We want to build a servo transfer robot that stands between two presses and moves sheet parts from one die to the next. It's for contract stampers who still do this by hand: two shifts a day, oil everywhere, and a job change every day or two. It needs two driven axes, 1,200 mm of feed and 100 mm of lift. The die centres are 2,400 mm apart. Parts are oiled steel sheet, up to 280 x 150 mm and 2 kg each, and the line should make 15 a minute. Pick-up height differs from line to line, anywhere from 1,100 to 1,200 mm above the floor, and the fitter sets it once.

Floor space is tight. The feet must fit in 650 mm along the line by 800 mm across it, and nothing on the floor may come within 300 mm of the line through the die centres. Keep it under 420 kg, because it arrives by small crane. People lean on things, so any place where a part rests has to take 200 N from a hand. The shops have three-phase 200 V fused at 20 A, and air at 0.5 MPa. A press must never be able to stroke with the robot in its die. If the power fails, nothing may sink. If the control runs away at full speed, the moving part must stay on the machine.

Plan for 150 a year at a middle price: it has to last, but these shops won't pay for show. We have the usual machine builder's shop for machining, sheet work, welding and painting, plus outside suppliers for castings, mouldings, gears, profiles, printing, heat treatment and coatings. Buy in whatever is standard.

## Design

**What the brief works out to**

Fifteen parts a minute is 4 s a cycle, press strokes included. A 1,200 mm feed covers half of the 2,400 mm between dies, so each part needs a resting place halfway. I plan on 14 m/s² along the feed, which asks for 28 N of sideways grip on a 2 kg part. The other cases are a runaway at full speed and a 200 N hand on the resting place.

**1. One bar, two arms, a table between**

Two arms sit 1,200 mm apart on one bar. Each stroke carries one part from die to table and another from table to die. Two separate carriages would do the same, but need a second motor, amplifier and set of guides.

The bar rides on a lifting slide. A lift on each arm would put two motors and two screws on the bar, and the feed would have to accelerate them at every stroke.

**2. Holding oily sheet**

Mechanical grippers need a free edge, which a die seldom leaves. Each arm therefore has two 40 mm vacuum cups, 160 mm apart. At 0.85 bar on a 38 mm lip they hold 2 x 96 = 193 N. A grooved tread grips oiled sheet with about 0.5, so (193 − 20) x 0.5 = 86 N against the 28 N needed. Smooth cups at about 0.1 would give 17 N and lose the part.

Cups of 30 mm would hold 105 N and grip with 43 N. That is only 1.5 times the need, and oily sheet on vacuum asks for about 2. The price of the larger cups is that each needs a larger flat on the part.

**3. Driving 1,200 mm at 3.26 m/s**

- **Choice.** A screw of 20 mm lead would have to turn at 9,800 rpm. A belt reaches the speed, but must be kept tensioned and stretches over a long span. I take a rack on the back of the bar and accept that it needs oil.
- **Ratio.** A 1.5 kW, 3,000 rpm motor drives a 52-tooth, module 2 pinion through 5:1, which gives 327 mm a turn.
- **Force.** 4.8 N m x 5 x 0.95 / 0.052 m gives about 435 N rated, and 1,310 N at peak. I estimate 580 N for the acceleration, rotor included. Over 4 s, with 1.3 s of it accelerating, that averages 330 N rms.
- **Reducer.** Peak torque is 68 N m; it is rated for 110.
- **Guides.** Four size 20 blocks stand 120 mm apart along the bar. At stroke end, about 31 kg hangs 600 mm off centre: 182 N m / 0.12 m is 1.5 kN a pair, or 0.8 kN a block with the weight. Each block is rated 16.5 kN.

The bar is an aluminium extrusion, 104 mm high and 61.5 mm deep. T-slots let the arms' pitch be set, and the open duct in its face carries hoses.

**4. Lifting without sinking**

About 870 N hangs on a 25 x 10 ball screw. A 1 kW motor gives 3.2 x 2π x 0.9 / 0.010 = 1,810 N rated, at 500 mm/s. The weight turns the screw back with 870 x 0.010 / 2π = 1.4 N m; the motor's brake holds 8 N m. An air cylinder would be cheaper, but its stops would have to be moved by hand for each job.

Two size 25 rails, 260 mm apart, carry the slide. The screw's top end is free; I estimate that it would whirl only near 10,000 rpm.

**5. Surviving a runaway**

A steel dog on the bar meets a shock absorber 7 mm past the working stroke. About 41 kg, reflected rotor included, brings 218 J at 3.26 m/s, and the motor adds 1,310 N x 25 mm = 33 J. The absorber takes 340 J. The blocks still have 3.5 mm of rail at its end.

The peak is about 12 kN. Two 8 mm dowels, 10 mm deep in the bar, press on it with 12,000 / (2 x 8 x 10) = 75 MPa. Four urethane buffers end the lift. When they touch, the lift blocks have 10 mm of rail left at the top and 21 mm at the bottom; how far a runaway squeezes the buffers must be worked out before release.

**6. A narrow stand that sets its own height**

The electrics fill a cabinet, and the column stands on it. The feet cover 566 x 684 mm. Four M20 jacks raise the body, and eight M12 screws lock it through slots. At the bottom of the lift the cups can be set from 1,086 to 1,211 mm above the floor.

Taken as a steady load, a runaway's 12 kN pulls about 16 kN on each of two anchors, 77 mm beyond the end of the leg. Feet of 12 mm would see 535 MPa and bend, so they are 25 mm thick: 16,000 x 77 / (96 x 25² / 6) = 123 MPa. The anchors are M12 studs, set 110 mm deep in resin. That puts 16,000 / (12π x 110) = 3.9 MPa on the bond, so the resin must be rated for at least 6 MPa in cracked concrete.

The column is a weldment with a 20 mm front plate. A casting would need a pattern and would still have to be milled.

**7. A table with no foot on the floor**

A floor stand would break the 300 mm rule, so the table hangs from the cabinet. A 50 mm post slides in a slit collar for height, and the collar runs 70 mm forward until the nest lies under the cups. Each job has its own top. The gauges shown leave 314 x 174 mm, and slope to lead the part in.

**8. Keeping presses and arms apart**

Two safety switches see the dogs only when the arms are clear. Each press gets its stroke permit through contacts of two force-guided relays. A stop drops the permits, stops both presses and sets the lift brake; vacuum stays on. The cabinet door and the column's rear cover open only with a key.

**9. Cables, air and oil**

The feed motor's cables hang in two loops of about 90 mm radius inside the column, which take up the lift. Hoses and leads to the arms run through a 32-link chain into the bar. One lubricator feeds the feed blocks, rack and ball nut. The lift blocks carry their own oil.

**Making it at 150 a year**

- **Frame, legs, table bracket:** S235, laser-cut or sawn, then welded. Rail seats and screw pilot are cut after welding, because welding moves them.
- **Covers:** 1.5 to 3 mm DC01, laser-cut and bent, with open shapes that a brake can reach.
- **Slide and drive shelf:** laser-cut plate, milled where other parts sit.
- **Bar, table risers, gauges:** extruded 6063, sawn and drilled; constant sections. The bar's seats are milled.
- **Arm mounts and stems, nut bracket, screw housing:** milled or turned 6061.
- **Pinion and rack:** C45, cut and induction hardened.
- **Pinion guard:** printed PA12, which needs no tool.
- **Bought:** motors, reducer, ball screw, guides, absorbers, switchgear, pneumatics, chain.

**Putting it together and servicing it**

1. Draw the legs up to the cabinet and lock it.
2. Fit the wired electrical plate through the door.
3. Fit rails and ball screw to the column, bolt it on, and hang the lift motor below.
4. Bolt on the slide. A ground shim brings the nut onto the screw's axis.
5. Slide in the bar, fit the beam channels, then mesh the pinion with shims.
6. Add covers, arms, chain, table and panel; wire, and test the stop circuit.
7. At the press line, set the height and lock the legs, then drill through the feet and set the anchors. Tighten them once the resin is hard.

The lift motor comes out through the cabinet door. Two M16 eyes behind the hood lift the whole machine.

**Check against the brief**

| Target | Verdict |
|---|---|
| 1,200 mm feed, 100 mm lift | Met |
| Dies 2,400 mm apart | Met: arms reach ±1,200 mm |
| 280 x 150 mm parts | Met: nest 314 x 174 mm |
| 2 kg | Met by calculation: 86 N against 28 N; grip on oil to be tested |
| 15 a minute | To be tested: feed 1.4 s, lift 0.9 s at 10 m/s², vacuum 0.2 s, leaving 1.5 s for the press stroke, whose time the buyer must give |
| Pick-up 1,100 to 1,200 mm | Met: 1,086 to 1,211 mm |
| Feet in 650 x 800 mm | Met: 566 x 684 mm |
| 300 mm from die line | Met: 358 mm |
| Under 420 kg | 377 kg estimated; to be weighed |
| 200 N on the table | Met: the 3 mm top sees about 110 MPa if half its width works, and 304 yields at 205, but may sag 5.5 mm |
| 200 V, 20 A; 0.5 MPa | Mains met: 2.7 kW / (1.73 x 200 V) is 8 A, or 13 A at a power factor of 0.6. Air to be tested: the regulator is set to 0.5 MPa too, so its own loss comes off the ejectors' supply |
| No stroke with an arm in the die | Built in with two channels; to be tested. Each press must stop sooner than an arm can reach its die: stopping times are still to be got and compared |
| Nothing sinks | Met for the lift: 8 N m against 1.4. To keep hold of the sheets, the ejectors have supply valves that open without current, and use air until it is shut off; the cups' grip without power is to be tested |
| Runaway | Bar is caught, and by calculation the feet hold: 123 of 225 MPa at 16 kN an anchor; feet and anchors to be tested. Missed by leg screws (24 kN of 32) and reducer (200 N m on 110); lift buffers not worked out |
| Two shifts in oil, frequent job changes | Life of ball screw, reducer, rack and moving cables to be calculated, then tested; a table top comes off with two levers and two screws |
| Middle price | Not costed |

**Weak spots**

- **Feet.** A runaway's blow lasts some 15 ms, but I can't rely on that, so feet and anchors are sized for 16 kN each as a steady load. They are only as good as the shop's floor, which must be at least 150 mm of sound concrete, and have to be tested. The four screws of each leg fall short: the same pull, 32 kN in all, passes through them by friction in their slots. Of grade 8.8, at about 40 kN each and a friction of 0.15, they hold 4 x 40 x 0.15 = 24 kN. The legs need more screws or a positive lock.
- **Reducer.** In a runaway the rotor, about 10 kg at the rack, is stopped through it: 10 x 261 m/s² + 1,310 N is 3.9 kN, or 200 N m on a rating of 110. It must be changed for one that takes 200 N m in an emergency stop, or get a torque limiter.
- **Matched sets.** Slide, beam channels and drive shelf are reamed together, as are bar and dogs. They are replaced as sets.
- **Feed.** It has no holding brake, so the bar can be pushed by hand when the power is off.

design.py (build123d, millimetres) builds the pieces and their assembly, and ends with product, the parts list, where each made piece names the folder of its shop programs. Its other words: bodies: what moves as one, the first standing still; joins: how the copies of a body hold; joints: a tree, each at 0 in the pose drawn; after: joints that move first; holds_by: the pair that keeps a setting, or hand, or load; stops: copies that meet at the end of a range; loops: pins that close a linkage; couples: gears, screws, belts and cables; cables: drawn only; order: each copy with the way it comes from, and how far; show: about six seconds of the product at work; stands: false if it is held, hung or bolted down; mounted: what a wall, door or bench holds; limp: a chain's hinge; bends: pressed aside as the other moves; yearly: how many are made in a year; spec: the ratings, loads, sizes and flows of such a product; drives: what moves each axis; tools: tool points with their payload; unit: two parts of one bought reducer or screw; tolerances: datums, sizes and fits that matter, by piece. Part 1 of 6:

FILE: design.py
"""Two-axis servo transfer robot for a press line: 1200 mm feed, 100 mm lift, two vacuum arms and a table between them."""

import math
from functools import cache
from itertools import accumulate, pairwise

from build123d import *


PITCH = {3: 0.5, 4: 0.7, 5: 0.8, 6: 1, 8: 1.25, 10: 1.5, 12: 1.75, 16: 2, 20: 2.5}
CLEAR = {3: 3.4, 4: 4.5, 5: 5.5, 6: 6.6, 8: 9, 10: 11, 12: 13.5, 20: 20.5}
SINK = {5: (10, 6), 6: (11, 7), 8: (15, 9)}  # counterbores for ISO 4762 heads: across, deep
WASHER = {6: (6.4, 12, 1.6), 8: (8.4, 16, 1.6), 10: (10.5, 20, 2), 12: (13, 24, 2.5)}  # ISO 7089
SHEET = 1.5  # covers
DOWEL, DOWEL_HOLE = 6, 5.98
SHEAR_PIN, SHEAR_PIN_HOLES = (8, 20), (7.98, 8.02)  # dowels that take the blow of the end stops: tight and sliding hole
RIVET_NUT, CLINCH_NUT = (6, 10), (8.7, 0.9, 11, 4)  # flush-head rivet nut M4: across, long; self-clinching nut M6: shank and body


def four(x, y, about=(0, 0)):
    return [(about[0] + i * x, about[1] + j * y) for i in (-1, 1) for j in (-1, 1)]


def grid(xs, ys):
    return [(x, y) for x in xs for y in ys]


def both(size):
    return (-size, size)


def row(count, pitch):
    return [(k - (count - 1) / 2) * pitch for k in range(count)]


def ring(across, count=4, start=45, about=(0, 0)):
    turns = [math.radians(start + 360 * k / count) for k in range(count)]
    return [(about[0] + across / 2 * math.cos(a), about[1] + across / 2 * math.sin(a)) for a in turns]


# Strokes
FEED, FEED_TEACH, FEED_OVER = 600, 3, 7  # each way from the middle; further on to the controller's limit, and to the shock absorbers
LIFT, LIFT_OVER = (-90, 10), 5  # the limit switches trip half way to the buffers
HEIGHT = (-70, 55)

# Cabinet
CAB_X, CAB_FRONT, CAB_BACK, CAB_BOTTOM, CAB_TOP = 228, -194, 184, 126, 884
CAB_T, CAB_TOP_T = 5, 12
CAB_H = CAB_TOP - CAB_TOP_T - CAB_BOTTOM
CAB_IN, CAB_REAR = CAB_X - CAB_T, CAB_BACK + CAB_T
LOCK_Y, LOCK_Z, LOCK_PITCH = 170, 202, 100
LOCK_BAR = (25, 15, 130)  # tapped bars behind the leg screws
FAN_AT, FAN_PITCH, FAN_OPEN, FAN_SIZE, FAN_DEEP, FAN_FLANGE, GUARD_WIRE = (48, 751), 105, 116, 120, 38, 4, 1.6
AIR_INLET_AT, G38 = (135, 753), (16.662, 1.337)  # ISO 228 G 3/8: diameter, pitch
MAIN_SWITCH_AT = (90, 770)  # on the right side
MOTOR_WELL = ((-70, 70), (-165, -5))  # opening over the lift motor
RISER_HOLES, RISER_D = [(-130, 15), (130, 15)], 60  # cable ways into the column
DOOR_OPEN, DOOR_Z, DOOR_LAP, DOOR_T = (406, 630), 520, 11, 2
GASKET, DOOR_GAP = (10, 3), 2  # foam strip, squeezed by a third
HINGE_D, HINGE_PIN, HINGE_Z, HINGE_LEAF, HINGE_OPEN = 12, 6, (12, 20, 32), 30, 90  # from its middle to the ends of the knuckles and the feet
HINGE_SCREWS, DOOR_HINGES_Z, DOOR_AXIS = grid([0], both(26)), both(240), (221, CAB_REAR + DOOR_GAP + HINGE_D / 2)
LATCH_X, LATCHES_Z, LATCH_HOLE, LATCH_GRIP, LATCH_CAM = 183, both(200), 22.3, 9, (30, 16, 3)
CAM_RAMP = (5, 2)  # draws the door onto its gasket: long, high
FILTER, FILTER_MAT, FILTER_Z, FILTER_SCREWS = (316, 110, 12), (290, 90, 10), -215, four(151, 40)
DOOR_VENTS = grid(row(3, 100), [-250 + 14 * k for k in range(6)])
INLET_Z, MAINS_X, PRESS_PLUG_X, FENCE_PLUG_X = 158, 140, (-90, -150), -30
REGULATOR_AT, REGULATOR_SCREWS, REGULATOR_W, AIR_GLANDS_AT = (15, 760), grid(both(32), [22]), 66, [(-85, 700), (-45, 660)]  # on the right side
RESISTOR_AT = (130, 580)  # inside the right wall, which takes its heat
PLATE_Y, PLATE_Z, PLATE_SIZE, PLATE_T = -160, 420, (400, 480), 5  # electrical plate
PLATE_SCREWS_X, PLATE_SCREWS_Z, PLATE_BAR = both(190), (-135, 227), (25, 12)
# Switchgear on the plate: x, z, wide, high, deep
UPPER_ROW, MIDDLE_ROW, LOWER_ROW = 540, 335, 200  # the lift motor comes out above the upper row
GEAR = {"Safety relay": (-177, UPPER_ROW, 45, 100, 120), "Feed amplifier": (-100, UPPER_ROW, 90, 160, 190), "Lift amplifier": (-10, UPPER_ROW, 70, 160, 170),
        "Motion controller": (66, UPPER_ROW, 60, 150, 110), "Power supply": (127, UPPER_ROW, 45, 125, 110), "Control breaker": (176, UPPER_ROW, 36, 90, 75),
        "Breaker": (152, MIDDLE_ROW, 54, 90, 75), "Noise filter": (95, MIDDLE_ROW, 50, 120, 70), "Contactor": (35, MIDDLE_ROW, 45, 80, 90),
        "Permit relay": (-54, MIDDLE_ROW, 18, 100, 110), "Terminal block": (60, LOWER_ROW, 220, 30, 40)}
CASES = {**{name: sizes[2:] for name, sizes in GEAR.items()}, "Braking resistor": (60, 215, 30), "Panel terminals": (130, 20, 25)}
TWINS, GEAR_TAB, GEAR_TAB_T = {"Contactor": 55, "Permit relay": 21}, 7, 2  # the second of a pair stands so far to the left
BOARD_AT, BOARD_SIZE, BOARD_T, BOARD_LIFT = (-138, 350), (100, 110), 1.6, 10
BOARD_SCREWS = four(BOARD_SIZE[0] / 2 - 5, BOARD_SIZE[1] / 2 - 5)
BOARD_TERMINALS = {"supply": (30, -45), "upstream press": (-28, -45), "downstream press": (0, -45), "controller": (-22, 45), "stop loop": (6, 45), "brake": (30, 45)}
EARTH_AT, DOOR_EARTH_AT, FLOOR_EARTH_AT, COLUMN_EARTH_AT, BOND_H = (-110, LOWER_ROW), (150, 400), (-60, -60), (80, 55), 14

# Legs and jacks
FOOT_X, FOOT_W, FOOT_L, FOOT_T, ANCHOR_Y, ANCHOR_HIGH = 235, 96, 684, 25, 320, 45
ANCHOR_PLAY, ANCHOR_HOLE, FOOT_HOLES = 3, 14.5, four(28, 312)  # the legs follow the cabinet's width before the anchors are tightened; a 14 mm drill passes the slots
LEG_L, LEG_T, LEG_TOP, CAP_W, CAP_T, RIB_Y, CAP_HOLE_Y = 486, 10, 346, 55, 12, 108, 150
LEG_H = LEG_TOP - CAP_T - FOOT_T
JACK_X, JACK_Y, JACK_L, JACK_HEAD, JACK_NUT = 258, 215, 150, 12.5, 18
ANGLE_Z, ANGLE_LEG, ANGLE_T, ANGLE_L = 447, 50, 6, 470

# Column
COL_X, COL_FRONT, COL_BACK, COL_TOP = 224, -197, 70, 1465
BASE_T, FRONT_T, WALL_T, COL_TOP_T = 15, 20, 8, 12
BASE_FRONT = CAB_FRONT + 2
COL_Z, COL_INSIDE = CAB_TOP + BASE_T, COL_FRONT + FRONT_T
WALL_H = COL_TOP - COL_TOP_T - COL_Z
COLUMN_SCREWS = grid(both(185), (-135, 35))
WINDOW_X, NOTCH_BACK = 76, -80  # way for the feed drive and the nut bracket
SIDE_COVER_Y, SIDE_COVER_Z = (-142, 66), (914, 1445)
SIDE_SCREWS = grid((-127, 54), (924, 1433))
HATCH_Y, HATCH_Z = (-112, 38), (945, 1410)  # behind the side covers
REAR_HINGES_Z, REAR_LATCH_AT = (1155, 1385), (130, 1270)  # the lower hinge and the latch
COVER_AXIS = (WALL_T / 2 - COL_X, COL_BACK + HINGE_D / 2)
COLUMN_LUG, SPOT_FACE = (66, 30, 6), (138, 1)
LUG_X = COL_X - WALL_T - COLUMN_LUG[0] / 2
HEAD_FRONT, HEAD_BACK, HEAD_TOP = -238, -170, 1045
HEAD_SCREWS_Z = (921, 1037)
EYE_X, EYE_Y, EYE_PAD, EYE_PAD_Y = 200, -17, (40, 140, 15), -2  # these eyes lift the column alone
HOIST_EYES, HOIST_PAD = grid(both(115), [-155]), (40, 40, 15)  # these stand over the whole robot's centre of mass, behind the hood
EYES = {12: (50, 30, 25, 26, 22), 16: (60, 35, 30, 30, 27)}  # JIS B 1168: ring outside and inside, collar, height of the centre, shank
PANEL_GLAND_AT = (120, 10)
CONDUIT_AT = (-185, 950)  # behind the head cover

# Lift: guides and ball screw
RAIL_SEAT, LIFT_RAIL_X, LIFT_RAIL_Z, LIFT_RAIL_L, RAIL_PITCH = 4, 130, 1260, 400, 60
LIFT_RAIL, LIFT_BLOCK, LIFT_BLOCK_HOLES = (23, 22), (48, 40, 84), 35  # size 25: wide, high; wide, high, long
LIFT_RAIL_HOLES = row(7, RAIL_PITCH)
LIFT_BLOCKS = grid(both(LIFT_RAIL_X), (-55, 120))
SCREW_Y, SCREW_D, SCREW_LEAD = -100, 25, 10
LIFT_MOTOR, LIFT_PILOT, LIFT_BOLTS, LIFT_SHAFT, MOTOR_SHAFT_L = 100, 95, 115, 19, 55
MOTOR_FLANGE_T, LIFT_MOTOR_L, FEED_MOTOR_L = 12, 185, 135
HOUSING_FLANGE, HOUSING_D, HOUSING_H, HOUSING_ROOM, HOUSING_SPIGOT = (132, 12), 76, 122, 60, 5
HOUSING_Z, LIFT_FLANGE_Z = COL_Z - SPOT_FACE[1], CAB_TOP + SPOT_FACE[1]
THRUST, THRUST_Z, HOUSING_LIP = (20, 47, 14), 990, (41, 6)  # bearings 7204: bore, outside, wide
CAP_BOLTS, CAP_FLANGE_T, CAP_BORE, CAP_GAP = 62, 8, 30, 0.3
COUPLING, COUPLING_Z, SCREW_END_D, SCREW_END_Z, CLAMP_HOLES_Z = (50, 60), 912, 17, 945, (24, 64)
BRIDGE_Y, BRIDGE_Z, BRIDGE_T, BRIDGE_SLOT, BRIDGE_WING = (-128, -52), 1270, 16, 28, 140
SCREW_TOP, NUT_SHIM = 1280, 2  # the screw's top is free (it would whirl at 10,000 rpm); the shim is ground to bring the nut onto its axis
NUT_D, NUT_FLANGE, NUT_L, NUT_BOLTS = 40, (62, 12), 85, 51  # DIN 69051 flange
NUT_SCREWS = ring(NUT_BOLTS) + ring(NUT_BOLTS, 2, 0)
BRACKET_W, BRACKET_Z, BRACKET_BACK, BRACKET_SCREWS = 64, (-100, -30), -55, four(13, 22)
BUFFER, BUFFER_STUD, UPPER_BUFFERS, LOWER_BUFFERS_X = (30, 30), (8, 12), grid(both(21), [-68]), both(18)  # across, high; thread, long
LIMIT_ANGLE, LIMIT_X, LIMIT_Y, LIMIT_SCREW_X, LIMIT_SCREWS_Z, LIMIT_L, LIMIT_SET = (48, 5, 220), 80, -143, 108, both(50), 65, 5

# Beam; heights count from its middle
BEAM_Z, BEAM_L, BEAM_TOP, BEAM_BACK, COVER_T, COVER_EDGE = 1273, 1200, 105, -234, 2, 55
BLOCK_SEAT = 2  # the guide blocks lie against shoulders of the slide
SLIDE_BACK = COL_FRONT + RAIL_SEAT - LIFT_BLOCK[1] + BLOCK_SEAT
SLIDE_T, SLIDE_X, SLIDE_Z, LIFT_SINK, FEED_SINK = 19.5, 158, (-100, 172), 8.5, 7.5  # 20 mm plate, ground on both faces
SLIDE_FRONT = SLIDE_BACK - SLIDE_T
PINION_WINDOW, REDUCER_NOTCH, MOTOR_NOTCH = (50, 13), 32, (68, 105)
TONGUE_X, TONGUE_Z = 60, -128
TONGUE_NOTCH = (TONGUE_X + 2, 5)  # in the head cover, behind the apron: the tongue dips into it while the buffers give
WINDOW_Z = BEAM_Z + BRACKET_Z[0] + LIFT[0] - LIFT_OVER - BUFFER[1]
BRACKET_STEP = BEAM_Z + BRACKET_Z[1] + LIFT[1] + LIFT_OVER + BUFFER[1] - BRIDGE_Z  # the upper buffers land on it
LIMITS_Z = (BEAM_Z + BRACKET_Z[0] + LIFT[0] - LIFT_OVER / 2, BEAM_Z + BRACKET_Z[1] + LIFT[1] + LIFT_OVER / 2)
LIMIT_MID = sum(LIMITS_Z) / 2
TUBE, TUBE_SCREWS_X, TUBE_PINS_X = (80, 40, 5), both(95), both(130)  # channel, open toward the bar: deep, high, wall
TUBE_Z, TUBE_L = BEAM_TOP - COVER_T - TUBE[1] / 2, BEAM_L - 2 * COVER_T
TUBE_WEB = TUBE_Z + TUBE[1] / 2 - TUBE[2]
COVER_SCREWS_X, COVER_SCREW_Z, COVER_NOTCH_X = (-490, -150, 150, 490), 78, 175
TIE, TIE_Y, TIE_SCREW_Z = (12, 148), 7, 66
# End stops of the feed: the upper dog meets its absorber on the left, the lower one on the right
DOG, DOG_X, DOG_Y, DOG_SCREWS, DOG_PINS = (80, 16, 32), 225, -298, both(30), both(12)
DOG_NOSE = (20, 27)  # long, high: it strikes the absorber, and passes under the switches unseen
ABSORBER, ABSORBER_PITCH, ABSORBER_STROKE, ABSORBER_BUTTON, ABSORBER_Z = (25, 110), 1.5, 25, (12, 6), 72.5
ABSORBER_NOSE = DOG_X - DOG[0] / 2 - DOG_NOSE[0] - FEED - FEED_OVER - ABSORBER_BUTTON[1] - ABSORBER_STROKE
STOP_BLOCK_X, STOP_BLOCK_T, STOP_BLOCK_UNDER = -515, 20, 56
SENSOR, BEAM_SENSOR, SENSOR_HOLES = (25, 16, 7), (28, 17, 12), both(8)
BEAM_SENSORS_X = (DOG_X, DOG_X - DOG[0] / 2 - FEED - (FEED_TEACH + FEED_OVER) / 2)  # arms clear, overtravel
CLIPS_X, CLIP_Y, CLIP = (-385, -285, -185, 190), -270, (10, 8, 5)  # lead clips: wide, high, thread
HOOD_X, HOOD_FACE_X, HOOD_FRONT, HOOD_BEVEL_Y, HOOD_BACK, HOOD_TOP, HOOD_R = 178, 128, -272, -245, COL_FRONT - 2, 1562, 6
HOOD_SCREWS_X, HOOD_SCREW_Z = both(76), 127
MOTOR_GUARD_X, MOTOR_GUARD_H, HOOD_WALL = WINDOW_X - 4, 113, COL_FRONT - 25  # the back wall leaves a finger's gap to the column
APRON_X, APRON_FRONT, APRON_BACK, APRON_BOTTOM = 233, -242, -180, 1030
APRON_SCREWS_X, APRON_SCREW_Z = both(47), -120

# Feed: guides, rack and drive
FEED_RAIL, FEED_BLOCK, FEED_BLOCK_HOLES, FEED_RAIL_Z = (20, 15.5), (42, 28, 69), 32, 38  # size 20
FEED_RAIL_L, FEED_RAIL_HOLES = 1460, row(24, RAIL_PITCH)  # behind the end guards the rails run on past the bar, for the absorbers' stroke
FEED_BLOCKS = four(60, FEED_RAIL_Z)
MODULE, PINION_TEETH, PRESSURE_ANGLE, BACKLASH, FACE_W, RACK_H, RACK_TEETH = 2, 52, 20, 0.1, 20, 20, 220
RACK_L, RACK_SCREWS_X, PINION_R = 1390, row(12, 120), MODULE * PINION_TEETH / 2
REDUCER_RATIO, REDUCER_D, REDUCER_L, REDUCER_PILOT, REDUCER_BOLTS, REDUCER_SHAFT, ADAPTER_T = 5, 80, 83, (60, 3), 70, 20, 25
FEED_MOTOR, FEED_PILOT, FEED_BOLTS, FEED_SHAFT = 130, 110, 145, 22
SHELF_Z, SHELF_T, SHELF_X, SHELF_EAR, SHELF_R, SHELF_BORE, SHELF_SCREWS_X = 13, 15, 73, 25, 44, 40, both(56)
SHELF_PINS_X, SHELF_PIN_L, SHELF_PIN_OUT, SHELF_PIN_HOLE = both(66), 20, 8, DOWEL + 0.02
SHIM = (36, 1)  # long, thick; thinner and thicker ones set the backlash
PINION_GUARD, PINION_GUARD_Z, PINION_GUARD_SCREWS = (58, 2), -25, grid(both(65), [-8])  # radius, wall
CABLE_ARM, CABLE_ARM_Y, CABLE_ARM_DROOP, CABLE_TAIL = (120, 4), (42, 95, 185, 215), (10, 50), 115  # wide, thick; root and bends behind the motor's axis; drop of its end
CABLE_CLAMP, CABLE_CLAMP_AT, CABLE_CLAMP_SCREWS = (88, 14, 18), 90, grid(both(38), [0])
CABLE_LANES = {-8: 12, 8: 8, -26: 3, -20: 3, 20: 3, 26: 3}  # x: cable
LOOP_X, LOOP_Z, LOOP_CLAMP_Z = 100, 1115, 1150  # middles of the two hanging loops that take up the lift
LOOP_CLAMP, LOOP_CLAMP_X, LOOP_CLAMP_SCREWS, LOOP_LANES = (54, 14, 18), 185, grid(both(22), [0]), {7: 12, -5: 3, -11: 3}
LUBRICATOR, LUBRICATOR_AT, LUBRICATOR_SCREWS, OIL_LINE = (70, 70, 45), 100, grid(both(42), [-5]), 4
OILER_X, OILER_THREAD, OILER_STEM, OILER_HEAD = 92, 12, 17, 20
HUB_D, HUB_TOP, KEY, KEY_DEEP, END_WASHER = 36, 25, (6, 28), 2.8, (30, 3)  # parallel key DIN 6885 6 x 6

# Feed bar
BAR_L, BAR_H, BAR_FRONT = 1400, 104, -335
BAR_SEAT = SLIDE_FRONT + BLOCK_SEAT - FEED_BLOCK[1] - BAR_FRONT  # its depth
BAR_LAND, BAR_WALL, BAR_THICK, BAR_RIB, DUCT_H = 3, 4, 10, 28, 26
STRIP_H, STRIP_T, STRIP_SEAT, STRIP_LIP = 36, 1, 2.5, (1, 1.2)  # the strip lies behind two lips: high, thick
SLOT_Z, SLOT, SLOT_ROOM, SLOT_NUT = 27, (6.4, 3), (10.4, 8), (16, 10, 4)  # T-slots for M6, along which arms and valves are set: wide, deep
RACK_BACK = BAR_FRONT + BAR_SEAT + BAR_LAND
PINION_Y = RACK_BACK + RACK_H - MODULE + PINION_R
GUARD_X, GUARD_H, GUARD_DEEP, GUARD_T, GUARD_SCREW_X, GUARD_SCREWS_Z = (684, 746), 100, 36, 3, 692, both(SLOT_Z)
CHAIN_BRACKET_X, CHAIN_BRACKET_W, CHAIN_BRACKET_Z, CHAIN_BRACKET_T, CHAIN_SPACER = -287, 85, (-145, 35), 4, 19
CHAIN_BRACKET_SCREWS = four(30, SLOT_Z)
SHIELD_DEEP, SHIELD_Z = 13.5, (-112, -36)  # closes the hoses' way past the lower cover

# Arms; distances count forward from the face of the bar
ARM_X = 600
MOUNT, MOUNT_SCREWS = (144, 96, 12), four(30, SLOT_Z)
MOUNT_KEY = (STRIP_H - 2 * STRIP_LIP[0] + 0.2, 1.8)
HOLDER_SCREWS, HOLDER_DOWELS, HOLDER_T, HOLDER_STRAP, HOLDER_BAND = four(57, 27), grid(both(36), [-8]), 8, (22, 92), (-24, 31)
LEDGE, LEDGE_Z = (90, 42, 8), 19
STEM_W, STEM_REACH, STEM_BOSS, STEM_SCREWS, STEM_PORT = 30, (22, 255), 62, (30, 54), (42, 7)
LINK_T, CROSS_BAR, CROSS_AT = 15, (196, 30, 20), 177
CROSS_STEPS = (0, 36, 72)  # the cross bar is set back for dies that lie nearer
FINGER_X, FINGER_W, FINGER_REACH, CUP_AT, CUP_H, FINGER_PORT_Z, PART_SENSOR_AT = 80, 20, (120, 390), 365, 12, 9, 320
CUP_D = 40
TIES_AT, TUBE_D = (155, 220, 285), 6
VALVE_X, VALVE_PLATE, VALVE_PLATE_Z = 435, (180, 55, 5), 15.5
VALVE_SCREWS, VALVE_WAYS, VALVE_SLOT = grid(both(80), [SLOT_Z - VALVE_PLATE_Z]), [(-72, -17), (-72, -7)], 12
VALVE_BUSH_AT, VALVE_BUSH_L = [sum(v) / 2 for v in zip(*VALVE_WAYS)], math.dist(*VALVE_WAYS)
EJECTOR_AT, EJECTOR, EJECTOR_HOLES, SILENCER_AT = (38, 1), (60, 44, 22), grid(both(23), [-12]), (0, 11)
SWITCH_AT, VACUUM_SWITCH, SWITCH_HOLES = (-33, -16), (30, 20, 20), grid(both(19), [0])
SENSOR_BOX_AT, SENSOR_BOX, SENSOR_BOX_HOLES, SENSOR_PLUGS = (-28, 12), (48, 20, 15), grid(both(19), [0]), (row(3, 10), 14)  # plugs: places, length

# Table and its bracket
PAD, PAD_Z, PAD_SCREWS = (150, 130, 12), 806, four(55, 47)
WEB, WEB_Z, FACE_Y = (50, 70, 4), 791, -346
FACE_PLATE, KNEE_TOP = (150, 200, 15), 943
KNEE_PLATE, KNEE_SHELF_T, KNEE_SCREWS_X, KNEE_SCREW_Z, KNEE_SLOT = (126, 82, 12), 12, both(46), 889, 52
KNEE_Y, KNEE_TIP, KNEE_TIP_W = FACE_Y - FACE_PLATE[2], -598, 70
GUSSET_X, GUSSET_T, GUSSET_FOOT, GUSSET_TIP = 20, 8, 28, 4
POST_Y, POST_D, POST_Z, POST_BOLTS = -630, 50, (920, 1078), 28
STOP_PIN, STOP_PIN_Z, STOP_PIN_OUT, STOP_PIN_TURN = 20, 6, 6, 45  # keeps the post in its collar
COLLAR_T, COLLAR_D, COLLAR_ARM, COLLAR_SCREWS, LUG, LUG_SCREW_X, SLIT = 30, 76, (70, 203), grid(both(11), [185]), (56, 36), 43, 4
TABLE_REACH, COLLAR_NUT = POST_Y - BAR_FRONT + CUP_AT, (39, 30, 12)  # run out so far in the knee's slots, the nest lies under the cups
TABLE_BASE, DECK, DECK_SCREWS = (296, 110, 20), (496, 124, 10), four(120, 35)
RISER, RISER_X, RISER_HOLE_X, RISER_SCREWS_Y, TOP_SCREWS_Y = (45, 45, 4, 200), 209, 233, both(45), both(88)
TOP_X, TOP_Y, TOP_T = 245, (-115, 140), 3  # each job has its own top, drilled for its blank
TOP_PINS_Y, TOP_PIN_L, TOP_PIN_HOLE = (68, 0), 8, DOWEL + 0.05  # on the right and the left riser, so that the top goes on one way only
TABLE_TRAVEL = (KNEE_TOP + COLLAR_T - POST_Z[1], KNEE_TOP - POST_Z[0] - STOP_PIN_Z - DOWEL / 2)
DECK_Z = POST_Z[1] + TABLE_BASE[2]
RISER_Z = DECK_Z + DECK[2]
TOP_Z = RISER_Z + RISER[1]
LOCATOR, LOCATOR_HOLE, BACK_GAUGE_H = (26, 16, 4, 12), 15, 26  # long, wide, thick, high
LEAD_IN, GAUGE_TIP = 15, 1  # the faces slope up to a narrow tip, and lead the blank in
LOCATORS = [(-115, -102, 90), (115, -102, 90), (-172, -52, 0), (172, 52, 180)]  # x, y of the screw, and the way to the work
BACK_GAUGES = [(-118, 102, 270), (118, 102, 270)]
TRAY, TRAY_Y, TRAY_T, TRAY_ELBOW_X = (734, 54, 25), -287, 2, -352
SADDLE, TRAY_SCREWS = (120, 50, 6), four(50, 8)
TRAY_Z = WEB_Z + WEB[1] / 2 + SADDLE[2]

# Cable chain
CHAIN_LINKS, CHAIN_PITCH, CHAIN_W, CHAIN_H, CHAIN_CHEEK, CHAIN_PIN = 32, 30, 40, 22, 3, 6
CHAIN_BEND, CHAIN_LOOP = 30, 22  # degrees a link: at its stops, and in the loop
CHAIN_START, CHAIN_END, CHAIN_FOOT, CHAIN_AXIS, CHAIN_SCREWS = -270, -240, 42, 12, grid([-30], both(12))
CHAIN_LOW, CHAIN_HIGH = TRAY_Z + TRAY_T + CHAIN_AXIS, BEAM_Z + CHAIN_BRACKET_Z[0] + CHAIN_BRACKET_T + CHAIN_AXIS
CHAIN_LANES = {-9.5: 6, 9.5: 6, -3: 4, 3: 4}  # y: hose or cable
RELIEF, RELIEF_SCREWS, RELIEF_OUT, RELIEF_SINK = (10, 44, 20), grid([0], both(17.5)), 48, 4  # strain relief at both ends

# Operating panel
PANEL_X, PANEL_FRONT, PANEL_BACK, PANEL_Z = 254, -650, -545, 1619
PANEL_FACE, PANEL_LIP, BOX_T, BOX_RETURN = (554, 141), 12, 2, 18
BOX_L, BOX_H, BOX_DEEP = PANEL_FACE[0] - 2 * SHEET - 3, PANEL_FACE[1] - 2 * SHEET - 2, PANEL_BACK - PANEL_FRONT - SHEET
PANEL_SCREWS = grid((-264, 0, 264), both(58))
BUTTONS_X, BUTTON_Z, BUTTON_HOLE, LEGEND, LEGEND_UP = (-217, -172, 68, 112, 156), 28, 22.3, (36, 12, 0.5), 24  # IEC 60947-5-1, 22 mm
SCREEN_X, SCREEN, SCREEN_CUT, SCREEN_GLASS, SCREEN_SCREWS = -50, (164, 76, 6), (140, 64), (126, 38), four(77, 28)
STOP_AT, STOP_DISC = (221, -29), 74
BUZZER_AT, BUZZER_HOLES = (223, 30), both(21)
BOOM, BOOM_Z, BOOM_START, BOOM_KNEE, BOOM_RISE = (40, 2), 1505, 0, -330, 19  # square tube: size, wall
BOOM_FOOT, BOOM_FOOT_AT, BOOM_SCREWS = (128, 150, 20), (216, -30), grid((167, 200), (-88, 28))
BOOM_FLANGE, BOOM_FLANGE_SCREWS = (90, 56, 6), grid(both(35), (-2, 18))
BOOM_END = PANEL_BACK + BOOM_FLANGE[2]
BOOM_END_Z = BOOM_Z + (BOOM_KNEE - BOOM_END) * math.tan(math.radians(BOOM_RISE))
BOX_GLAND_AT, BOX_BACKING, BOX_TERMINALS_X = (-65, -42), (94, 124, 4), -150

STANDING, HANGING = (Align.CENTER, Align.CENTER, Align.MIN), (Align.CENTER, Align.CENTER, Align.MAX)
CUT = Mode.SUBTRACT


# Places whose z looks the way that they are named for; on upright faces y stays up.
def up(x=0, y=0, z=0, turn=0):
    return Location((x, y, z), (0, 0, turn))


def down(x=0, y=0, z=0):
    return Location((x, y, z), (180, 0, 0))


def front(x=0, y=0, z=0):
    return Plane((x, y, z), (1, 0, 0), (0, -1, 0)).location


def rear(x=0, y=0, z=0):
    return Plane((x, y, z), (-1, 0, 0), (0, 1, 0)).location


def right(x=0, y=0, z=0):
    return Plane((x, y, z), (0, 1, 0), (1, 0, 0)).location


def left(x=0, y=0, z=0):
    return Plane((x, y, z), (0, -1, 0), (-1, 0, 0)).location


# Features, for use inside a BuildPart
def block(xs, ys, zs, mode=Mode.ADD):
    with Locations((sum(xs) / 2, sum(ys) / 2, sum(zs) / 2)):
        Box(abs(xs[1] - xs[0]), abs(ys[1] - ys[0]), abs(zs[1] - zs[0]), mode=mode)


def boss(face, across, high, mode=Mode.ADD):
    with Locations(face):
        Cylinder(across / 2, high, align=STANDING, mode=mode)


def holes(face, spots, across, deep):
    with Locations(*[face * Pos(*spot) for spot in spots]):
        Cylinder(across / 2, deep, align=HANGING, mode=CUT)


def tapped(face, spots, size, deep):
    """Blind threads, drilled three pitches deeper."""
    holes(face, spots, size, deep)
    holes(face, spots, round(size - PITCH[size] + 0.001, 1), deep + 3 * PITCH[size])


def sunk(face, spots, size, through):
    holes(face, spots, CLEAR[size], through)
    holes(face, spots, *SINK[size])


def hexagon(face, flats, high, mode=Mode.ADD):
    with BuildSketch(mode=Mode.PRIVATE) as outline:
        RegularPolygon(flats / 2, 6, major_radius=False)
    extrude(face * outline.sketch, high, mode=mode)


def turned(profile):
    """A revolve about z of (radius, z) corners."""
    with BuildSketch(Plane.XZ, mode=Mode.PRIVATE) as half:
        Polygon(*profile, align=None)
    revolve(half.sketch, Axis.Z)


def bent(path, thick, radius=None):
    """Section of sheet whose outside follows a path that turns left."""
    corners, outside = [Vector(*p) for p in path], (radius or thick) + thick
    sides = [(b - a).normalized().rotate(Axis.Z, 90) for a, b in pairwise(corners)]
    with BuildSketch(mode=Mode.PRIVATE) as section:
        with BuildLine():
            for depth in (0, thick):
                start = corners[0] + sides[0] * depth
                for corner, (m, n) in zip(corners[1:], pairwise(sides)):
                    centre = corner + (m + n) * (outside / (1 + m.dot(n)))
                    arc = [centre - way * (outside - depth) for way in (m, (m + n).normalized(), n)]
                    Line(start, arc[0])
                    ThreePointArc(*arc)
                    start = arc[-1]
                Line(start, corners[-1] + sides[-1] * depth)
            for k in (0, -1):
                Line(corners[k], corners[k] + sides[k] * thick)
        make_face()
    return section.sketch


def channel(half, face, back):
    """Path of a cover that wraps the front and both sides."""
    return [(-half, back), (-half, face), (half, face), (half, back)]


def hollow_section(wide, high, wall):
    with BuildSketch(mode=Mode.PRIVATE) as section:
        RectangleRounded(wide, high, 2 * wall)
        RectangleRounded(wide - 2 * wall, high - 2 * wall, wall, mode=CUT)
    return section.sketch


# ---------------------------------------------------------------- legs
@cache
def make_foot():
    with BuildPart() as foot:
        with BuildSketch():
            Rectangle(FOOT_W, FOOT_L)
            with Locations(*grid([0], both(ANCHOR_Y))):
                SlotCenterToCenter(2 * ANCHOR_PLAY, ANCHOR_HOLE, mode=CUT)
        extrude(amount=FOOT_T)
        holes(up(z=FOOT_T), FOOT_HOLES, CLEAR[8], FOOT_T)
    return foot.part


@cache
def make_leg_plate():
    middle = LOCK_Z + sum(HEIGHT) / 2 - FOOT_T
    with BuildPart() as leg:
        with BuildSketch():
            Rectangle(LEG_L, LEG_H, align=(Align.CENTER, Align.MIN))
            with Locations(*grid(both(LOCK_Y), [middle])):
                SlotOverall(HEIGHT[1] - HEIGHT[0] + LOCK_PITCH + 12.4, CLEAR[12], rotation=90, mode=CUT)
        extrude(amount=LEG_T)
    return leg.part


@cache
def make_leg_rib():
    with BuildPart() as rib:
        block((0, CAP_W - LEG_T), (0, LEG_H), (0, LEG_T))
    return rib.part


@cache
def make_leg_cap():
    with BuildPart() as cap:
        block((0, CAP_W), both(LEG_L / 2), (0, CAP_T))
        holes(up(z=CAP_T), grid([JACK_X - CAB_X], both(JACK_Y)), 20, CAP_T)
        holes(up(z=CAP_T), grid([JACK_X - CAB_X], both(CAP_HOLE_Y)), CLEAR[8], CAP_T)
    return cap.part


# ---------------------------------------------------------------- cabinet
@cache
def make_cabinet_shell():
    def side(face, spots):
        return face, [(y if face is on_right else -y, z) for y, z in spots]

    on_left, on_right = left(-CAB_X, 0, -CAB_BOTTOM), right(CAB_X, 0, -CAB_BOTTOM)
    locks = four(LOCK_Y, LOCK_PITCH / 2, (0, LOCK_Z))
    with BuildPart() as shell:
        extrude(bent(channel(CAB_X, CAB_FRONT, CAB_BACK), CAB_T), CAB_H, dir=(0, 0, 1))
        holes(*side(on_left, locks), CLEAR[12], CAB_T)
        holes(*side(on_right, locks), CLEAR[12], CAB_T)
        holes(*side(on_left, [FAN_AT]), FAN_OPEN, CAB_T)
        holes(*side(on_left, four(FAN_PITCH / 2, FAN_PITCH / 2, FAN_AT)), CLEAR[4], CAB_T)
        holes(*side(on_left, [AIR_INLET_AT]), 17, CAB_T)
        holes(*side(on_right, [MAIN_SWITCH_AT]), BUTTON_HOLE, CAB_T)
        holes(*side(on_right, AIR_GLANDS_AT), CLEAR[20], CAB_T)
        holes(on_right * Pos(*REGULATOR_AT), REGULATOR_SCREWS, 4, CAB_T)
        holes(on_right * Pos(*RESISTOR_AT), gear_holes("Braking resistor"), 4, CAB_T)
        holes(front(0, CAB_FRONT, PAD_Z - CAB_BOTTOM), PAD_SCREWS, CLEAR[12], CAB_T)
    return shell.part


@cache
def make_cabinet_top():
    with BuildPart() as top:
        block(both(CAB_X), (CAB_FRONT, CAB_REAR), (0, CAB_TOP_T))
        fillet(top.edges().filter_by(Axis.Z).group_by(Axis.Y)[0], 2 * CAB_T)
        block(*MOTOR_WELL, (0, CAB_TOP_T), CUT)
        holes(up(z=CAB_TOP_T), RISER_HOLES, RISER_D + 4, CAB_TOP_T)
        holes(up(z=CAB_TOP_T), COLUMN_SCREWS, 12, CAB_TOP_T)
    return top.part


@cache
def make_cabinet_floor():
    with BuildPart() as floor:
        block(both(CAB_IN - 0.2), (CAB_FRONT + CAB_T + 0.2, CAB_BACK), (0, CAB_T))
        fillet(floor.edges().filter_by(Axis.Z).group_by(Axis.Y)[0], CAB_T)
    return floor.part


@cache
def make_door_frame():
    face = up(0, -CAB_BOTTOM, CAB_T)
    with BuildPart() as frame:
        with BuildSketch():
            Rectangle(2 * CAB_X, CAB_H, align=(Align.CENTER, Align.MIN))
            with Locations((0, DOOR_Z - CAB_BOTTOM)):
                RectangleRounded(*DOOR_OPEN, 10, mode=CUT)
        extrude(amount=CAB_T)
        for z in DOOR_HINGES_Z:
            holes(face * Pos(-DOOR_AXIS[0], DOOR_Z + z), HINGE_SCREWS, 4, CAB_T)
        holes(face, [(-x, INLET_Z) for x in (MAINS_X, *PRESS_PLUG_X, FENCE_PLUG_X)], CLEAR[20], CAB_T)
    return frame.part


@cache
def make_door():
    with BuildPart() as door:
        with BuildSketch():
            RectangleRounded(DOOR_OPEN[0] + 2 * DOOR_LAP, DOOR_OPEN[1] + 2 * DOOR_LAP, 5)
            with Locations(*DOOR_VENTS):
                SlotOverall(80, 5, mode=CUT)
        extrude(amount=DOOR_T)
        holes(up(z=DOOR_T), grid([LATCH_X], LATCHES_Z), LATCH_HOLE, DOOR_T)
        holes(up(0, FILTER_Z, DOOR_T), FILTER_SCREWS, CLEAR[4], DOOR_T)
    return door.part


@cache
def make_jack_angle():
    with BuildPart() as angle:
        block((0, ANGLE_T), (0, ANGLE_LEG), both(ANGLE_L / 2))
        block((0, ANGLE_LEG), (0, ANGLE_T), both(ANGLE_L / 2))
    return angle.part


@cache
def make_lock_bar():
    wide, thick, long = LOCK_BAR
    with BuildPart() as bar:
        Box(wide, long, thick, align=STANDING)
        holes(up(z=thick), grid([0], both(LOCK_PITCH / 2)), 12, thick)
    return bar.part


@cache
def make_pad_backing():
    with BuildPart() as backing:
        Box(PAD[0], PAD[1] - 10, PAD[2], align=STANDING)
        holes(up(z=PAD[2]), PAD_SCREWS, 12, PAD[2])
    return backing.part


@cache
def make_plate_bar():
    with BuildPart() as bar:
        Box(2 * CAB_IN - 0.4, *PLATE_BAR, align=STANDING)
        holes(up(z=PLATE_BAR[1]), grid(PLATE_SCREWS_X, [0]), 6, PLATE_BAR[1])
    return bar.part


def gear_places(name):
    x, z = GEAR[name][:2]
    return [(x, z), (x - TWINS[name], z)] if name in TWINS else [(x, z)]


def gear_holes(name):
    wide, high, _ = CASES[name]
    return grid(both(wide / 2 + GEAR_TAB), [0]) if wide > high else grid([0], both(high / 2 + GEAR_TAB))


@cache
def make_electrical_plate():
    face = up(0, -PLATE_Z, PLATE_T)
    with BuildPart() as plate:
        with BuildSketch():
            RectangleRounded(*PLATE_SIZE, 5)
        extrude(amount=PLATE_T)
        holes(up(z=PLATE_T), grid(PLATE_SCREWS_X, PLATE_SCREWS_Z), CLEAR[6], PLATE_T)
        holes(face, [(u - x, z + v) for name in GEAR for x, z in gear_places(name) for u, v in gear_holes(name)], 4, PLATE_T)
        holes(face * Pos(-BOARD_AT[0], BOARD_AT[1]), BOARD_SCREWS, 3, PLATE_T)
        holes(face, [(-EARTH_AT[0], EARTH_AT[1])], 4, PLATE_T)
    return plate.part


@cache
def make_interface_board():
    with BuildPart() as board:
        Box(*BOARD_SIZE, BOARD_T, align=STANDING)
        holes(up(z=BOARD_T), BOARD_SCREWS, 3.2, BOARD_T)
    return board.part


# ---------------------------------------------------------------- column
@cache
def make_column_base():
    face = up(z=BASE_T)
    with BuildPart() as base:
        block(both(COL_X), (BASE_FRONT, COL_BACK), (0, BASE_T))
        holes(face, COLUMN_SCREWS, CLEAR[12], BASE_T)
        holes(face, RISER_HOLES, RISER_D, BASE_T)
        holes(face, [(0, SCREW_Y)], LIFT_PILOT, BASE_T)
        holes(face, ring(LIFT_BOLTS, 8, 0, (0, SCREW_Y)), 8, BASE_T)
        holes(up(0, SCREW_Y, BASE_T), [(0, 0)], *SPOT_FACE)
        holes(down(0, SCREW_Y), [(0, 0)], *SPOT_FACE)
    return base.part


def column_front_outline():
    with BuildSketch(mode=Mode.PRIVATE) as outline:
        Rectangle(2 * COL_X, COL_TOP - COL_Z, align=(Align.CENTER, Align.MIN))
        with Locations((0, WINDOW_Z - COL_Z)):
            RectangleRounded(2 * WINDOW_X, COL_TOP, 10, align=(Align.CENTER, Align.MIN), mode=CUT)
    return outline.sketch


@cache
def make_column_front():
    seat = FRONT_T - RAIL_SEAT
    with BuildPart() as plate:
        extrude(column_front_outline(), FRONT_T)
        for x in both(LIFT_RAIL_X):
            block((x - LIFT_RAIL[0] / 2 - 0.05, x + LIFT_RAIL[0] / 2 + 0.05), (0, COL_TOP), (seat, FRONT_T), CUT)
        holes(up(0, LIFT_RAIL_Z - COL_Z, seat), grid(both(LIFT_RAIL_X), LIFT_RAIL_HOLES), 6, seat)
        holes(up(0, -COL_Z, FRONT_T), [CONDUIT_AT], CLEAR[20], FRONT_T)
        holes(up(0, LIMIT_MID - COL_Z, FRONT_T), grid([LIMIT_SCREW_X], LIMIT_SCREWS_Z), 5, FRONT_T)
        tapped(rear(0, WINDOW_Z - COL_Z, FRONT_T / 2), grid(LOWER_BUFFERS_X, [0]), BUFFER_STUD[0], BUFFER_STUD[1] + 2)
        for z in HEAD_SCREWS_Z:
            tapped(left(-COL_X, z - COL_Z, FRONT_T / 2), [(0, 0)], 4, 11)
            tapped(right(COL_X, z - COL_Z, FRONT_T / 2), [(0, 0)], 4, 11)
    return plate.part


@cache
def make_column_side():
    with BuildPart() as wall:
        with BuildSketch():
            with Locations((COL_INSIDE, 0)):
                Rectangle(COL_BACK - COL_INSIDE, WALL_H, align=Align.MIN)
            with Locations((HATCH_Y[0], HATCH_Z[0] - COL_Z)):
                RectangleRounded(HATCH_Y[1] - HATCH_Y[0], HATCH_Z[1] - HATCH_Z[0], 20, align=Align.MIN, mode=CUT)
        extrude(amount=WALL_T)
        holes(up(0, -COL_Z, WALL_T), SIDE_SCREWS, 4, WALL_T)
        tapped(right(COL_BACK, -COL_Z, WALL_T / 2), [(z + v, 0) for z in REAR_HINGES_Z for _, v in HINGE_SCREWS], 4, 10)
    return wall.part


@cache
def make_column_lug():  # two carry the clamps of the cable loops, and one is the latch's catch
    wide, high, thick = COLUMN_LUG
    with BuildPart() as lug:
        Box(wide, high, thick, align=STANDING)
        holes(up(LOOP_CLAMP_X - LUG_X, 0, thick), LOOP_CLAMP_SCREWS, 4, thick)
    return lug.part


@cache
def make_column_top():
    with BuildPart() as top:
        block(both(COL_X), (COL_INSIDE, COL_BACK), (0, COL_TOP_T))
        block(both(WINDOW_X), (COL_INSIDE, NOTCH_BACK), (0, COL_TOP_T), CUT)
        holes(up(z=COL_TOP_T), BOOM_SCREWS, 8, COL_TOP_T)
        holes(up(z=COL_TOP_T), [PANEL_GLAND_AT], CLEAR[20], COL_TOP_T)
        holes(up(z=COL_TOP_T), [(-EYE_X, EYE_Y)], 12, COL_TOP_T)
        holes(up(z=COL_TOP_T), [(EYE_X, EYE_Y)], CLEAR[12], COL_TOP_T)
        holes(up(z=COL_TOP_T), HOIST_EYES, 16, COL_TOP_T)
    return top.part


@cache
def make_eye_pad():
    with BuildPart() as pad:
        Box(*EYE_PAD, align=STANDING)
        holes(up(z=EYE_PAD[2]), [(0, EYE_Y - EYE_PAD_Y)], 12, EYE_PAD[2])
    return pad.part


@cache
def make_hoist_pad():
    with BuildPart() as pad:
        Box(*HOIST_PAD, align=STANDING)
        holes(up(z=HOIST_PAD[2]), [(0, 0)], 16, HOIST_PAD[2])
    return pad.part


@cache
def make_screw_bridge():
    with BuildPart() as bridge:
        with BuildSketch():
            with Locations((0, COL_INSIDE - SCREW_Y)):
                Rectangle(2 * (COL_X - WALL_T), BRIDGE_Y[1] - COL_INSIDE, align=(Align.CENTER, Align.MIN))
                RectangleRounded(2 * BRIDGE_WING, 2 * (BRIDGE_Y[0] - COL_INSIDE), 8, mode=CUT)
            SlotCenterPoint((0, 50), (0, 0), BRIDGE_SLOT, mode=CUT)
        extrude(amount=BRIDGE_T)
        holes(up(0, -SCREW_Y, BRIDGE_T), UPPER_BUFFERS, BUFFER_STUD[0], BRIDGE_T)
    return bridge.part


@cache
def make_side_cover():
    with BuildPart() as cover:
        block(SIDE_COVER_Y, [z - COL_Z for z in SIDE_COVER_Z], (0, SHEET))
        fillet(cover.edges().filter_by(Axis.Z), 2)
        holes(up(0, -COL_Z, SHEET), SIDE_SCREWS, CLEAR[4], SHEET)
    return cover.part


@cache
def make_rear_cover():  # a door, hinged on the left
    with BuildPart() as cover:
        block((-COL_X, COL_X - WALL_T / 2 - HINGE_D / 2 - 1), (1, COL_TOP - COL_Z), (0, DOOR_T))
        fillet(cover.edges().filter_by(Axis.Z), 2)
        holes(up(0, -COL_Z, DOOR_T), [(-REAR_LATCH_AT[0], REAR_LATCH_AT[1])], LATCH_HOLE, DOOR_T)
    return cover.part


@cache
def make_head_cover():
    with BuildPart() as cover:
        extrude(bent(channel(COL_X + SHEET, HEAD_FRONT, HEAD_BACK), SHEET), HEAD_TOP - COL_Z, dir=(0, 0, 1))
        block(both(TONGUE_NOTCH[0]), (HEAD_FRONT, HEAD_BACK), (HEAD_TOP - COL_Z - TONGUE_NOTCH[1], HEAD_TOP - COL_Z), CUT)
        holes(right(COL_X + SHEET, 0, -COL_Z), grid([COL_FRONT + FRONT_T / 2], HEAD_SCREWS_Z), CLEAR[4], 2 * (COL_X + SHEET))
    return cover.part


# ---------------------------------------------------------------- lift drive
def housing_profile():
    """Corners (radius, z): the outside from the spigot up, then the inside from the top down."""
    seat = THRUST_Z - HOUSING_Z
    pilot, flange, body, bore, lip, room = (d / 2 for d in (LIFT_PILOT - 0.04, HOUSING_FLANGE[0], HOUSING_D, THRUST[1], HOUSING_LIP[0], HOUSING_ROOM))
    outside = [(pilot - 0.5, -HOUSING_SPIGOT), (pilot, 0.5 - HOUSING_SPIGOT), (pilot, 0), (flange, 0), (flange, HOUSING_FLANGE[1]), (body, HOUSING_FLANGE[1]), (body, HOUSING_H - 0.5), (body - 0.5, HOUSING_H)]
    inside = [(bore + 0.5, HOUSING_H), (bore, HOUSING_H - 0.5), (bore, seat), (lip, seat), (lip, seat - HOUSING_LIP[1]), (room, seat - HOUSING_LIP[1]), (room, -HOUSING_SPIGOT)]
    return outside, inside


@cache
def make_screw_housing():
    outside, inside = housing_profile()
    with BuildPart() as housing:
        turned(outside + inside)
        holes(up(z=HOUSING_FLANGE[1]), ring(LIFT_BOLTS, 4, 0), CLEAR[8], HOUSING_FLANGE[1])
        tapped(up(z=HOUSING_H), ring(CAP_BOLTS), 5, 12)
        holes(rear(0, HOUSING_D / 2), grid([0], CLAMP_HOLES_Z), 14, HOUSING_D / 4)
    return housing.part


def cap_profile():
    spigot, flange, bore = THRUST[1] / 2 - 0.02, HOUSING_D / 2, CAP_BORE / 2
    step = HOUSING_Z + HOUSING_H + CAP_GAP - THRUST_Z - 2 * THRUST[2]
    outside = [(spigot - 0.3, 0), (spigot, 0.3), (spigot, step), (flange, step), (flange, step + CAP_FLANGE_T - 0.5), (flange - 0.5, step + CAP_FLANGE_T)]
    return outside, [(bore, step + CAP_FLANGE_T), (bore, 1), (HOUSING_LIP[0] / 2, 1), (HOUSING_LIP[0] / 2, 0)]


@cache
def make_bearing_cap():
    outside, inside = cap_profile()
    with BuildPart() as cap:
        turned(outside + inside)
        holes(up(z=inside[0][1]), ring(CAP_BOLTS), CLEAR[5], CAP_FLANGE_T)
    return cap.part


@cache
def make_nut_shim():  # drops over its screws by two open slots
    high = BRACKET_Z[1] - BRACKET_Z[0]
    with BuildPart() as shim:
        with BuildSketch():
            RectangleRounded(BRACKET_W, high, 1)
            for x, z in BRACKET_SCREWS[1::2]:
                SlotCenterPoint((x, -high), (x, z), CLEAR[8], mode=CUT)
        extrude(amount=NUT_SHIM)
    return shim.part


@cache
def make_nut_bracket():
    high, reach = BRACKET_Z[1] - BRACKET_Z[0], SLIDE_BACK + NUT_SHIM - SCREW_Y
    with BuildPart() as bracket:
        block(both(BRACKET_W / 2), (reach, BRACKET_BACK - SCREW_Y), (0, high))
        block(both(BRACKET_W / 2), (0, BRACKET_BACK - SCREW_Y), (high - BRACKET_STEP, high), CUT)
        holes(up(z=high), [(0, 0)], NUT_D + 0.05, high)
        tapped(down(), NUT_SCREWS, 6, 16)
        tapped(front(0, reach, high / 2), BRACKET_SCREWS, 8, 22)
    return bracket.part


@cache
def make_limit_angle():
    leg, thick, long = LIMIT_ANGLE
    with BuildPart() as angle:
        extrude(bent([(0, leg), (0, 0), (leg, 0)], thick), long / 2, both=True)
        holes(front(), grid([LIMIT_SCREW_X - LIMIT_X], LIMIT_SCREWS_Z), CLEAR[5], thick)
        with BuildSketch(Plane.YZ):
            with Locations(*[(LIMIT_Y - COL_INSIDE, z - LIMIT_MID) for z in LIMITS_Z]):
                SlotCenterToCenter(2 * LIMIT_SET, 12.5, rotation=90)
        extrude(amount=thick, mode=CUT)
    return angle.part


# ---------------------------------------------------------------- slide and beam
LIFT_BLOCK_SCREWS = [spot for at in LIFT_BLOCKS for spot in four(LIFT_BLOCK_HOLES / 2, LIFT_BLOCK_HOLES / 2, at)]
FEED_BLOCK_SCREWS = [spot for at in FEED_BLOCKS for spot in four(FEED_BLOCK_HOLES / 2, FEED_BLOCK_HOLES / 2, at)]

NUT_BRACKET_SCREWS = [(x, z + sum(BRACKET_Z) / 2) for x, z in BRACKET_SCREWS]
TONGUE_T = SLIDE_BACK - APRON_FRONT - SHEET


def slide_outline():
    (window, sill), (wide, step) = PINION_WINDOW, MOTOR_NOTCH
    half = [(TONGUE_X, TONGUE_Z), (TONGUE_X, SLIDE_Z[0]), (SLIDE_X, SLIDE_Z[0]), (SLIDE_X, SLIDE_Z[1]), (wide, SLIDE_Z[1]), (wide, step),
            (REDUCER_NOTCH, step), (REDUCER_NOTCH, sill), (window, sill), (window, -sill)]
    with BuildSketch(mode=Mode.PRIVATE) as outline:
        Polygon(*half, *[(-x, z) for x, z in reversed(half)], align=None)
        fillet(outline.vertices(), 4)
    return outline.sketch


LIFT_SHOULDERS = (LIFT_BLOCK[0] / 2 - LIFT_RAIL_X + 0.5, LIFT_RAIL_X - LIFT_BLOCK[0] / 2)  # the right blocks bear on theirs; the left ones follow their rail
FEED_GROOVE = (FEED_RAIL_Z - FEED_BLOCK[0] / 2, FEED_RAIL_Z + FEED_BLOCK[0] / 2 + 0.5)  # both rows bear on the inner shoulder


@cache
def make_lift_slide():
    face, shelf = up(z=SLIDE_T), [SHELF_Z + SHELF_T / 2]
    with BuildPart() as slide:
        extrude(slide_outline(), SLIDE_T)
        block(both(SLIDE_X), (TONGUE_Z, SLIDE_Z[0]), (TONGUE_T, SLIDE_T), CUT)
        for side, shoulder in zip(both(1), LIFT_SHOULDERS):
            block((shoulder, side * SLIDE_X), SLIDE_Z, (0, BLOCK_SEAT), CUT)
            block(both(SLIDE_X), [side * z for z in FEED_GROOVE], (SLIDE_T - BLOCK_SEAT, SLIDE_T), CUT)
        holes(face, LIFT_BLOCK_SCREWS, CLEAR[6], SLIDE_T)
        holes(face, LIFT_BLOCK_SCREWS, SINK[6][0], LIFT_SINK)
        sunk(face, NUT_BRACKET_SCREWS, 8, SLIDE_T)
        holes(down(), FEED_BLOCK_SCREWS, CLEAR[5], SLIDE_T)
        holes(down(), FEED_BLOCK_SCREWS, SINK[5][0], FEED_SINK)
        holes(face, grid(TUBE_SCREWS_X, both(TUBE_Z)) + grid(SHELF_SCREWS_X, shelf), 8, SLIDE_T)
        holes(face, grid(TUBE_PINS_X, both(TUBE_Z)), SHEAR_PIN_HOLES[0], SLIDE_T)
        holes(face, grid(SHELF_PINS_X, shelf), DOWEL_HOLE, SLIDE_T)
        holes(face, grid(HOOD_SCREWS_X, [HOOD_SCREW_Z]) + grid(APRON_SCREWS_X, [APRON_SCREW_Z]), 5, SLIDE_T)
        holes(face, FEED_BLOCKS, 5, SLIDE_T)  # oil ways to the blocks' top ports
        holes(face, [(OILER_X, 0)], OILER_THREAD, SLIDE_T)
    return slide.part


@cache
def make_beam_channel():
    deep, high, wall = TUBE
    web = up(0, deep / 2 - SLIDE_FRONT, high / 2)
    with BuildPart() as beam:
        extrude(right() * bent([(deep / 2, -high / 2), (deep / 2, high / 2), (-deep / 2, high / 2), (-deep / 2, -high / 2)], wall), TUBE_L / 2, both=True)
        holes(front(0, -deep / 2), grid(TUBE_SCREWS_X + TUBE_PINS_X, [0]), 15, wall)
        holes(front(0, deep / 2 - wall), grid(TUBE_SCREWS_X, [0]), CLEAR[8], wall)
        holes(front(0, deep / 2 - wall), grid(TUBE_PINS_X, [0]), SHEAR_PIN_HOLES[1], wall)
        holes(front(0, -deep / 2), grid(COVER_SCREWS_X, [COVER_SCREW_Z - TUBE_Z]), 6, wall)
        holes(web, [(x + u, DOG_Y) for x in BEAM_SENSORS_X for u in SENSOR_HOLES], 3, wall)
        holes(web, grid(CLIPS_X, [CLIP_Y]), CLIP[2], wall)
    return beam.part


def beam_end(lane, wide, top):
    """A plate that closes the beam's end, with a notch in its edge toward the bar."""
    with BuildPart() as plate:
        block((-TUBE[0], BEAM_BACK - SLIDE_FRONT - COVER_T - 0.5), (COVER_EDGE - TUBE_Z, TUBE[1] / 2), (0, COVER_T))
        fillet(plate.edges().filter_by(Axis.Z).group_by(Axis.Y)[-1], 3)
        block((lane - wide / 2, lane + wide / 2), (-TUBE_Z, top - TUBE_Z), (0, COVER_T), CUT)
        holes(up(z=COVER_T), [(TIE_Y, TIE_SCREW_Z - TUBE_Z)], CLEAR[4], COVER_T)
    return plate.part


@cache
def make_end_plate():
    return beam_end(-TUBE[0] + 16, 22, TUBE_Z - TUBE[1] / 2)
